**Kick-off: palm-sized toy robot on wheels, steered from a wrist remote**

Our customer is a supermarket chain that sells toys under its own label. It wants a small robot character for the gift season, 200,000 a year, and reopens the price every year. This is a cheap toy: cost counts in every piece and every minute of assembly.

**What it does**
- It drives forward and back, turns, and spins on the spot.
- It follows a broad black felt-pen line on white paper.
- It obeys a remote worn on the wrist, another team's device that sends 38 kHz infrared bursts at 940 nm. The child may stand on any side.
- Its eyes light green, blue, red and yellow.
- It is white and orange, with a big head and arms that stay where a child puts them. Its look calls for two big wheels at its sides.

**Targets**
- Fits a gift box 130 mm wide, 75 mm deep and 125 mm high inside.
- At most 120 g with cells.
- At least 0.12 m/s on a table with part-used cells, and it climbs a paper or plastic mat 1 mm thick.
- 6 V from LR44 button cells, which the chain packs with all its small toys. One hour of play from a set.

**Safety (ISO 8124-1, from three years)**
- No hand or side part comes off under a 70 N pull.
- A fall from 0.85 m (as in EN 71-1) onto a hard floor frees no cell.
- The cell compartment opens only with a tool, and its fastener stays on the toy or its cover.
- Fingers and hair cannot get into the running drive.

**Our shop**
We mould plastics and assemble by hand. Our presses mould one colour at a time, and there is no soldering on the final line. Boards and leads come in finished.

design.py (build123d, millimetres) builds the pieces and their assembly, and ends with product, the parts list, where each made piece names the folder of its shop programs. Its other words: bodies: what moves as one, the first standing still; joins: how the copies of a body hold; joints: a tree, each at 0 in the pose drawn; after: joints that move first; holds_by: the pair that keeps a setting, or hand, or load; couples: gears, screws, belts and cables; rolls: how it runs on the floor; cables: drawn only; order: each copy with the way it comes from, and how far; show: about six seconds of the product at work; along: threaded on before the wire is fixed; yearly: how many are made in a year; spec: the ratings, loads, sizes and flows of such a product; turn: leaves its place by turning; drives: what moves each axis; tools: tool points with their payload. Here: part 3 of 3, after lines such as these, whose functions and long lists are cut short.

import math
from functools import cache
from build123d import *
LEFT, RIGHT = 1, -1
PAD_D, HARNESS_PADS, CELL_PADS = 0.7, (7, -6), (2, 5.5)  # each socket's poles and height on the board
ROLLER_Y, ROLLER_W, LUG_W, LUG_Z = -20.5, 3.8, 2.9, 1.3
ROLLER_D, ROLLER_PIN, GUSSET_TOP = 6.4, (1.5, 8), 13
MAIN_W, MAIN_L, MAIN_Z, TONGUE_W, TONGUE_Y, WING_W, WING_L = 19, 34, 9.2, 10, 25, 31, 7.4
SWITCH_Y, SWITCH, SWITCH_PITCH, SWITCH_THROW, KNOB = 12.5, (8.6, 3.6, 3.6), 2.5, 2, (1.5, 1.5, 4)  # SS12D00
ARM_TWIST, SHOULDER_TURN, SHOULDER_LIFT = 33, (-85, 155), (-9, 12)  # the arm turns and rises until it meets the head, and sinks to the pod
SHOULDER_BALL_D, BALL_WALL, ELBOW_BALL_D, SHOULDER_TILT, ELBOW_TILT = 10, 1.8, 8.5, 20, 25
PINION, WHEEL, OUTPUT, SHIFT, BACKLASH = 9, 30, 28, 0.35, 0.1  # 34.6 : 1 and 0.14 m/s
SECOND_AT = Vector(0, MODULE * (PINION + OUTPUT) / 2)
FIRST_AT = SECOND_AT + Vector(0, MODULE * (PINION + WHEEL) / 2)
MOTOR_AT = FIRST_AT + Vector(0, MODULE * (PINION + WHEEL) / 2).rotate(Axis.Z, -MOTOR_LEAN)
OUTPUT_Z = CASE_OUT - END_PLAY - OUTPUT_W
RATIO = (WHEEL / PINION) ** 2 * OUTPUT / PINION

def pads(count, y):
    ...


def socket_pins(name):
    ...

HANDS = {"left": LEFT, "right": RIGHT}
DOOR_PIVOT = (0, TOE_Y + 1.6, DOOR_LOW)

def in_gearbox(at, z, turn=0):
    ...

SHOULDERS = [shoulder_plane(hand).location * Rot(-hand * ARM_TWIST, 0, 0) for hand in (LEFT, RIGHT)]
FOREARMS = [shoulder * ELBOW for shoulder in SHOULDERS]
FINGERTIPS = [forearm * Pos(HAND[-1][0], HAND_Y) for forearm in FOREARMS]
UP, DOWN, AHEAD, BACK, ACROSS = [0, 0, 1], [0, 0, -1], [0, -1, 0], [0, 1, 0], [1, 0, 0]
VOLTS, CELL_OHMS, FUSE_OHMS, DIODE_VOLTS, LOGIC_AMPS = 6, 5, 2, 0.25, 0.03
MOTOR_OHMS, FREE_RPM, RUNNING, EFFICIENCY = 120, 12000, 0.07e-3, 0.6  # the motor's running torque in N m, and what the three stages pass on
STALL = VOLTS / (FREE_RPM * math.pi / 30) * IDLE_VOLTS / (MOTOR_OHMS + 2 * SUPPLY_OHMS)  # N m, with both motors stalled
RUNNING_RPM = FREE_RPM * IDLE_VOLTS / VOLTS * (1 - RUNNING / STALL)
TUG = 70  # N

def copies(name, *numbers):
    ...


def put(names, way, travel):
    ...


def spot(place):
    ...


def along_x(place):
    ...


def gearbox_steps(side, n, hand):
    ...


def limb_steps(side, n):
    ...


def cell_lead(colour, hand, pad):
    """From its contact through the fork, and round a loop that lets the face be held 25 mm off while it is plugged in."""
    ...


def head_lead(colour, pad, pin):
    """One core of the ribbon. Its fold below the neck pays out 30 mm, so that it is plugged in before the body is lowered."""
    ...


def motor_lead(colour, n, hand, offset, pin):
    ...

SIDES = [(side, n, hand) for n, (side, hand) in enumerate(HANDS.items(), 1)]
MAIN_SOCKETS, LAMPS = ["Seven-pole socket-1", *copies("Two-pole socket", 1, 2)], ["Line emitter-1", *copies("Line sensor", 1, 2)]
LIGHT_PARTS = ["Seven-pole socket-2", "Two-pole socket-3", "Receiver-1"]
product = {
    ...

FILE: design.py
    "joins": [
        ["Visor-1", "Head front-1", "stake"],
        ["Head rear-1", "Door nut-1", "stake"],
        # ABS cement goes into the two blind sockets only, clear of balls and rings; a nest holds the seam shut until it has set
        ["Torso front-1", "Torso rear-1", "glue"],
        *[[part, "Main board-1", "solder"] for part in ("Switch-1", *MAIN_SOCKETS, *LAMPS)],
        *[[part, "Light board-1", "solder"] for part in LIGHT_PARTS],
        # The plugs hold by their friction locks, and come out by hand
        *[[f"{poles}-pole plug-{n + 1}", f"{poles}-pole socket-{n + 1}", "press"] for poles, count in (("Two", 3), ("Seven", 2)) for n in range(count)],
        *[[pin, f"Gear case-{n}", "press"] for n in (1, 2) for pin in copies("Gear pin", n, n + 2)],
        *[[f"{one}-{n}", f"{other}-{n}", how] for n in (1, 2) for one, other, how in (
            ("Motor", "Gear case", "glue"),
            ("Motor pinion", "Motor shaft", "press"),
            ("Output gear", "Half axle", "press"),
            ("Hub", "Half axle", "press"),
            ("Tyre", "Hub", "press"),  # stretched on, and drawn at its free size
            ("Pod insert", "Pod", "glue"),
            ("Shoulder peg half", "Shoulder hole half", "glue"),  # cemented all along the seam, and dry before the rings go on
            # Welded by ultrasound, so that no solvent reaches the ball; the energy director, which melts into the seam, is left off
            ("Forearm peg half", "Forearm hole half", "weld"),
        )],
    ],

    "joints": [
        *[{"name": f"{side} {body}", "type": "hinge", "on": "frame", "moves": f"{side} {body}", "at": spot(in_gearbox(at, OUTPUT_Z)[n - 1]), "axis": ACROSS}
          for side, n, hand in SIDES for body, at in (("wheel", (0, 0)), ("second gear", SECOND_AT), ("first gear", FIRST_AT), ("rotor", MOTOR_AT))],
        {"name": "roller", "type": "hinge", "on": "frame", "moves": "roller", "at": [0, ROLLER_Y, ROLLER_D / 2], "axis": ACROSS},
        {"name": "switch", "type": "slide", "on": "frame", "moves": "knob", "at": [0, SWITCH_Y, MAIN_Z - SWITCH[2]], "axis": ACROSS, "range": [0, SWITCH_THROW]},
        *[{"name": f"{side} shoulder", "type": "ball", "on": "frame", "moves": f"{side} shoulder", "at": spot(SHOULDERS[n - 1]), "axis": along_x(SHOULDERS[n - 1]),
           "range": {"tilt": [-SHOULDER_TILT, SHOULDER_TILT], "lean": sorted(hand * angle for angle in SHOULDER_LIFT), "turn": sorted(hand * angle for angle in SHOULDER_TURN)}, "holds_by": [f"Shoulder ring-{n}", f"Shoulder peg half-{n}"]} for side, n, hand in SIDES],
        # An elbow moves in any pose; only its last degrees downward need the arm turned off the pod
        *[{"name": f"{side} elbow", "type": "ball", "on": f"{side} shoulder", "moves": f"{side} forearm", "at": spot(FOREARMS[n - 1]), "axis": along_x(FOREARMS[n - 1]),
           "range": [-ELBOW_TILT, ELBOW_TILT], "after": {f"{side} shoulder.turn": -hand * 45}, "holds_by": [f"Elbow ring-{n}", f"Shoulder peg half-{n}"]} for side, n, hand in SIDES],
    ],
    "couples": [couple for side, n, hand in SIDES for couple in (
        {"follows": f"{side} second gear", "drive": f"{side} wheel", "ratio": -OUTPUT / PINION, "between": [f"Compound gear-{n + 2}", f"Output gear-{n}"]},
        {"follows": f"{side} first gear", "drive": f"{side} second gear", "ratio": -WHEEL / PINION, "between": [f"Compound gear-{n}", f"Compound gear-{n + 2}"]},
        {"follows": f"{side} rotor", "drive": f"{side} first gear", "ratio": -WHEEL / PINION, "between": [f"Motor pinion-{n}", f"Compound gear-{n}"]},
    )],
    "drives": [{"joint": f"{side} wheel", "by": [f"Motor-{n}", f"Motor shaft-{n}"], "rated": round(RUNNING * EFFICIENCY * RATIO, 4), "peak": round(STALL * EFFICIENCY * RATIO, 4),
                "speed": round(6 * RUNNING_RPM / RATIO, -1)} for side, n, hand in SIDES],
    "tools": [{"on": f"Forearm peg half-{n}", "at": spot(FINGERTIPS[n - 1]), "payload_kg": 0} for side, n, hand in SIDES],  # the hands are closed and carry nothing
    "rolls": {"along": AHEAD, "wheels": [["left wheel", "Tyre-1"], ["right wheel", "Tyre-2"], ["roller", "Roller-1"]]},
    # 6 V, 0.06 A running and 0.13 A at most: four LR44 in series. Their two leads plug into the light board, and two cores of the ribbon
    # go on to the main board, where plus passes a resettable fuse, the slide switch, which stops everything, and a diode against reversed cells.
    # Motor rail, 4.4 V running and 3.7 V with both stalled, 0.05 A each at most: the two bridges of a DRV8847, a pair of leads each. The
    # controller's four timer outputs steer them, and ramp each start over 0.2 s, which keeps the roller down. No brakes or encoders.
    # Pushed by hand, the motors feed that rail through the bridges; a suppressor diode holds it under 9 V.
    # 3.3 V, 30 mA: an MCP1703 behind a diode and a reservoir of its own, for the ATtiny44 controller and the line emitter, and by the ribbon
    # for the eyes' LEDs and the receiver. The two line sensors go to analogue inputs, the receiver by the ribbon to a digital one.
    # The five-key wrist remote that is sold with the robot sends 38 kHz bursts at 940 nm; it is a device of its own
    "cables": [
        *[cell_lead(*row) for row in zip(("red", "black"), (RIGHT, LEFT), pads(*CELL_PADS))],
        *[head_lead(*row) for row in zip(("blue", "green", "orange", "yellow", "white", "black", "red"), pads(*HARNESS_PADS), socket_pins("head"))],
        *[motor_lead(colour, n, hand, offset, pin) for side, n, hand in SIDES for colour, offset, pin in zip(("red", "blue"), (1.5, -1.5), socket_pins(side))],
    ],
    # Motors and contacts come with their leads and plugs on, and the ribbon is laid through the neck while the torso is open.
    # Gears and axles are greased as they go in, and the O-rings come coated with a dry lubricant
    "order": [
        {"put": ["Chassis-1"]},
        {"group": "roller", "steps": [{"put": ["Roller-1"]}, put("Roller pin-1", ACROSS, 10)]},
        put("@roller", UP, 10),
        put("Base-1", UP, 25),
        {"group": "main board", "steps": [{"put": ["Main board-1"]}, put(["Switch-1", "Switch knob-1"], DOWN, 5), put(LAMPS, DOWN, 5), put(MAIN_SOCKETS, UP, 5)]},
        put("@main board", UP, 25),
        put(copies("Main board screw", 1, 2), UP, 20),
        *[step for row in SIDES for step in gearbox_steps(*row)],
        put(copies("Foot screw", 1, 2, 3, 4), UP, 30),
        put(copies("Two-pole plug", 1, 2), UP, 30),
        *[step for side, n, hand in SIDES for step in limb_steps(side, n)],
        {"group": "back of the head", "steps": [{"put": ["Head rear-1"]}, put("Door nut-1", AHEAD, 25), put(copies("Cell contact", 1, 2), AHEAD, 25), put(copies("Contact screw", 1, 2), AHEAD, 15)]},
        {"group": "light board", "steps": [{"put": ["Light board-1"]}, put(LIGHT_PARTS, BACK, 5)]},
        {"group": "face", "steps": [
            {"put": ["Head front-1"]},
            put("Visor-1", AHEAD, 20),
            put("@light board", BACK, 25),
            put(copies("Light board screw", 1, 2), BACK, 25),
            put(["Two-pole plug-3", "Seven-pole plug-2"], BACK, 20),
        ]},
        {"group": "body", "steps": [
            {"put": ["Torso rear-1"]},
            *[put(f"@{side} {part}", AHEAD, 25) for part in ("arm", "pod") for side in HANDS],
            put("Torso front-1", AHEAD, 40),
            put(copies("Neck screw", 1, 2), BACK, 12),
            put("@back of the head", BACK, 25),
            put(["Crown window-1", *copies("Ear", 1, 2)], AHEAD, 12),
            put("@face", AHEAD, 30),
            put(copies("Head screw", 1, 2, 3, 4), BACK, 25),
        ]},
        put("Seven-pole plug-1", UP, 30),
        put("@body", UP, 30),
        put(copies("Base screw", 1, 2, 3, 4), DOWN, 25),
        *[put(name, BACK, 18) for name in copies("Cell", 1, 2, 3, 4)],
        {"put": ["Cell door-1"], "turn": {"at": list(DOOR_PIVOT), "axis": ACROSS, "angle": -20}, "path": [[0, 0.6, 1.2], [0, 10, 0]]},
        put("Door screw-1", BACK, 10),
    ],
    "show": [
        {"move": {"switch": SWITCH_THROW}, "seconds": 0.3},
        {"light": True, "seconds": 0.5},
        {"move": {"roll": 200}, "seconds": 1.5},
        {"move": {"left shoulder.turn": -50, "right shoulder.turn": 50, "left elbow.tilt": 10, "right elbow.tilt": 10}, "seconds": 1},
        {"move": {"roll": 0}, "seconds": 1.5},
        {"move": {"left shoulder.turn": 80, "right shoulder.turn": 0, "left elbow.tilt": 10, "right elbow.tilt": 0}, "seconds": 0.8},
        {"move": {"left shoulder.turn": 0, "left elbow.tilt": 0}, "seconds": 0.6},
    ],
    "spec": {"size": [110, 65, 110], "grams": 88, "volts": VOLTS, "loads": [
        {"on": "Forearm peg half-1", "newtons": TUG, "way": along_x(FOREARMS[0]), "at": spot(FINGERTIPS[0])},
        {"on": "Pod-1", "newtons": TUG, "way": ACROSS},
    ]},
}
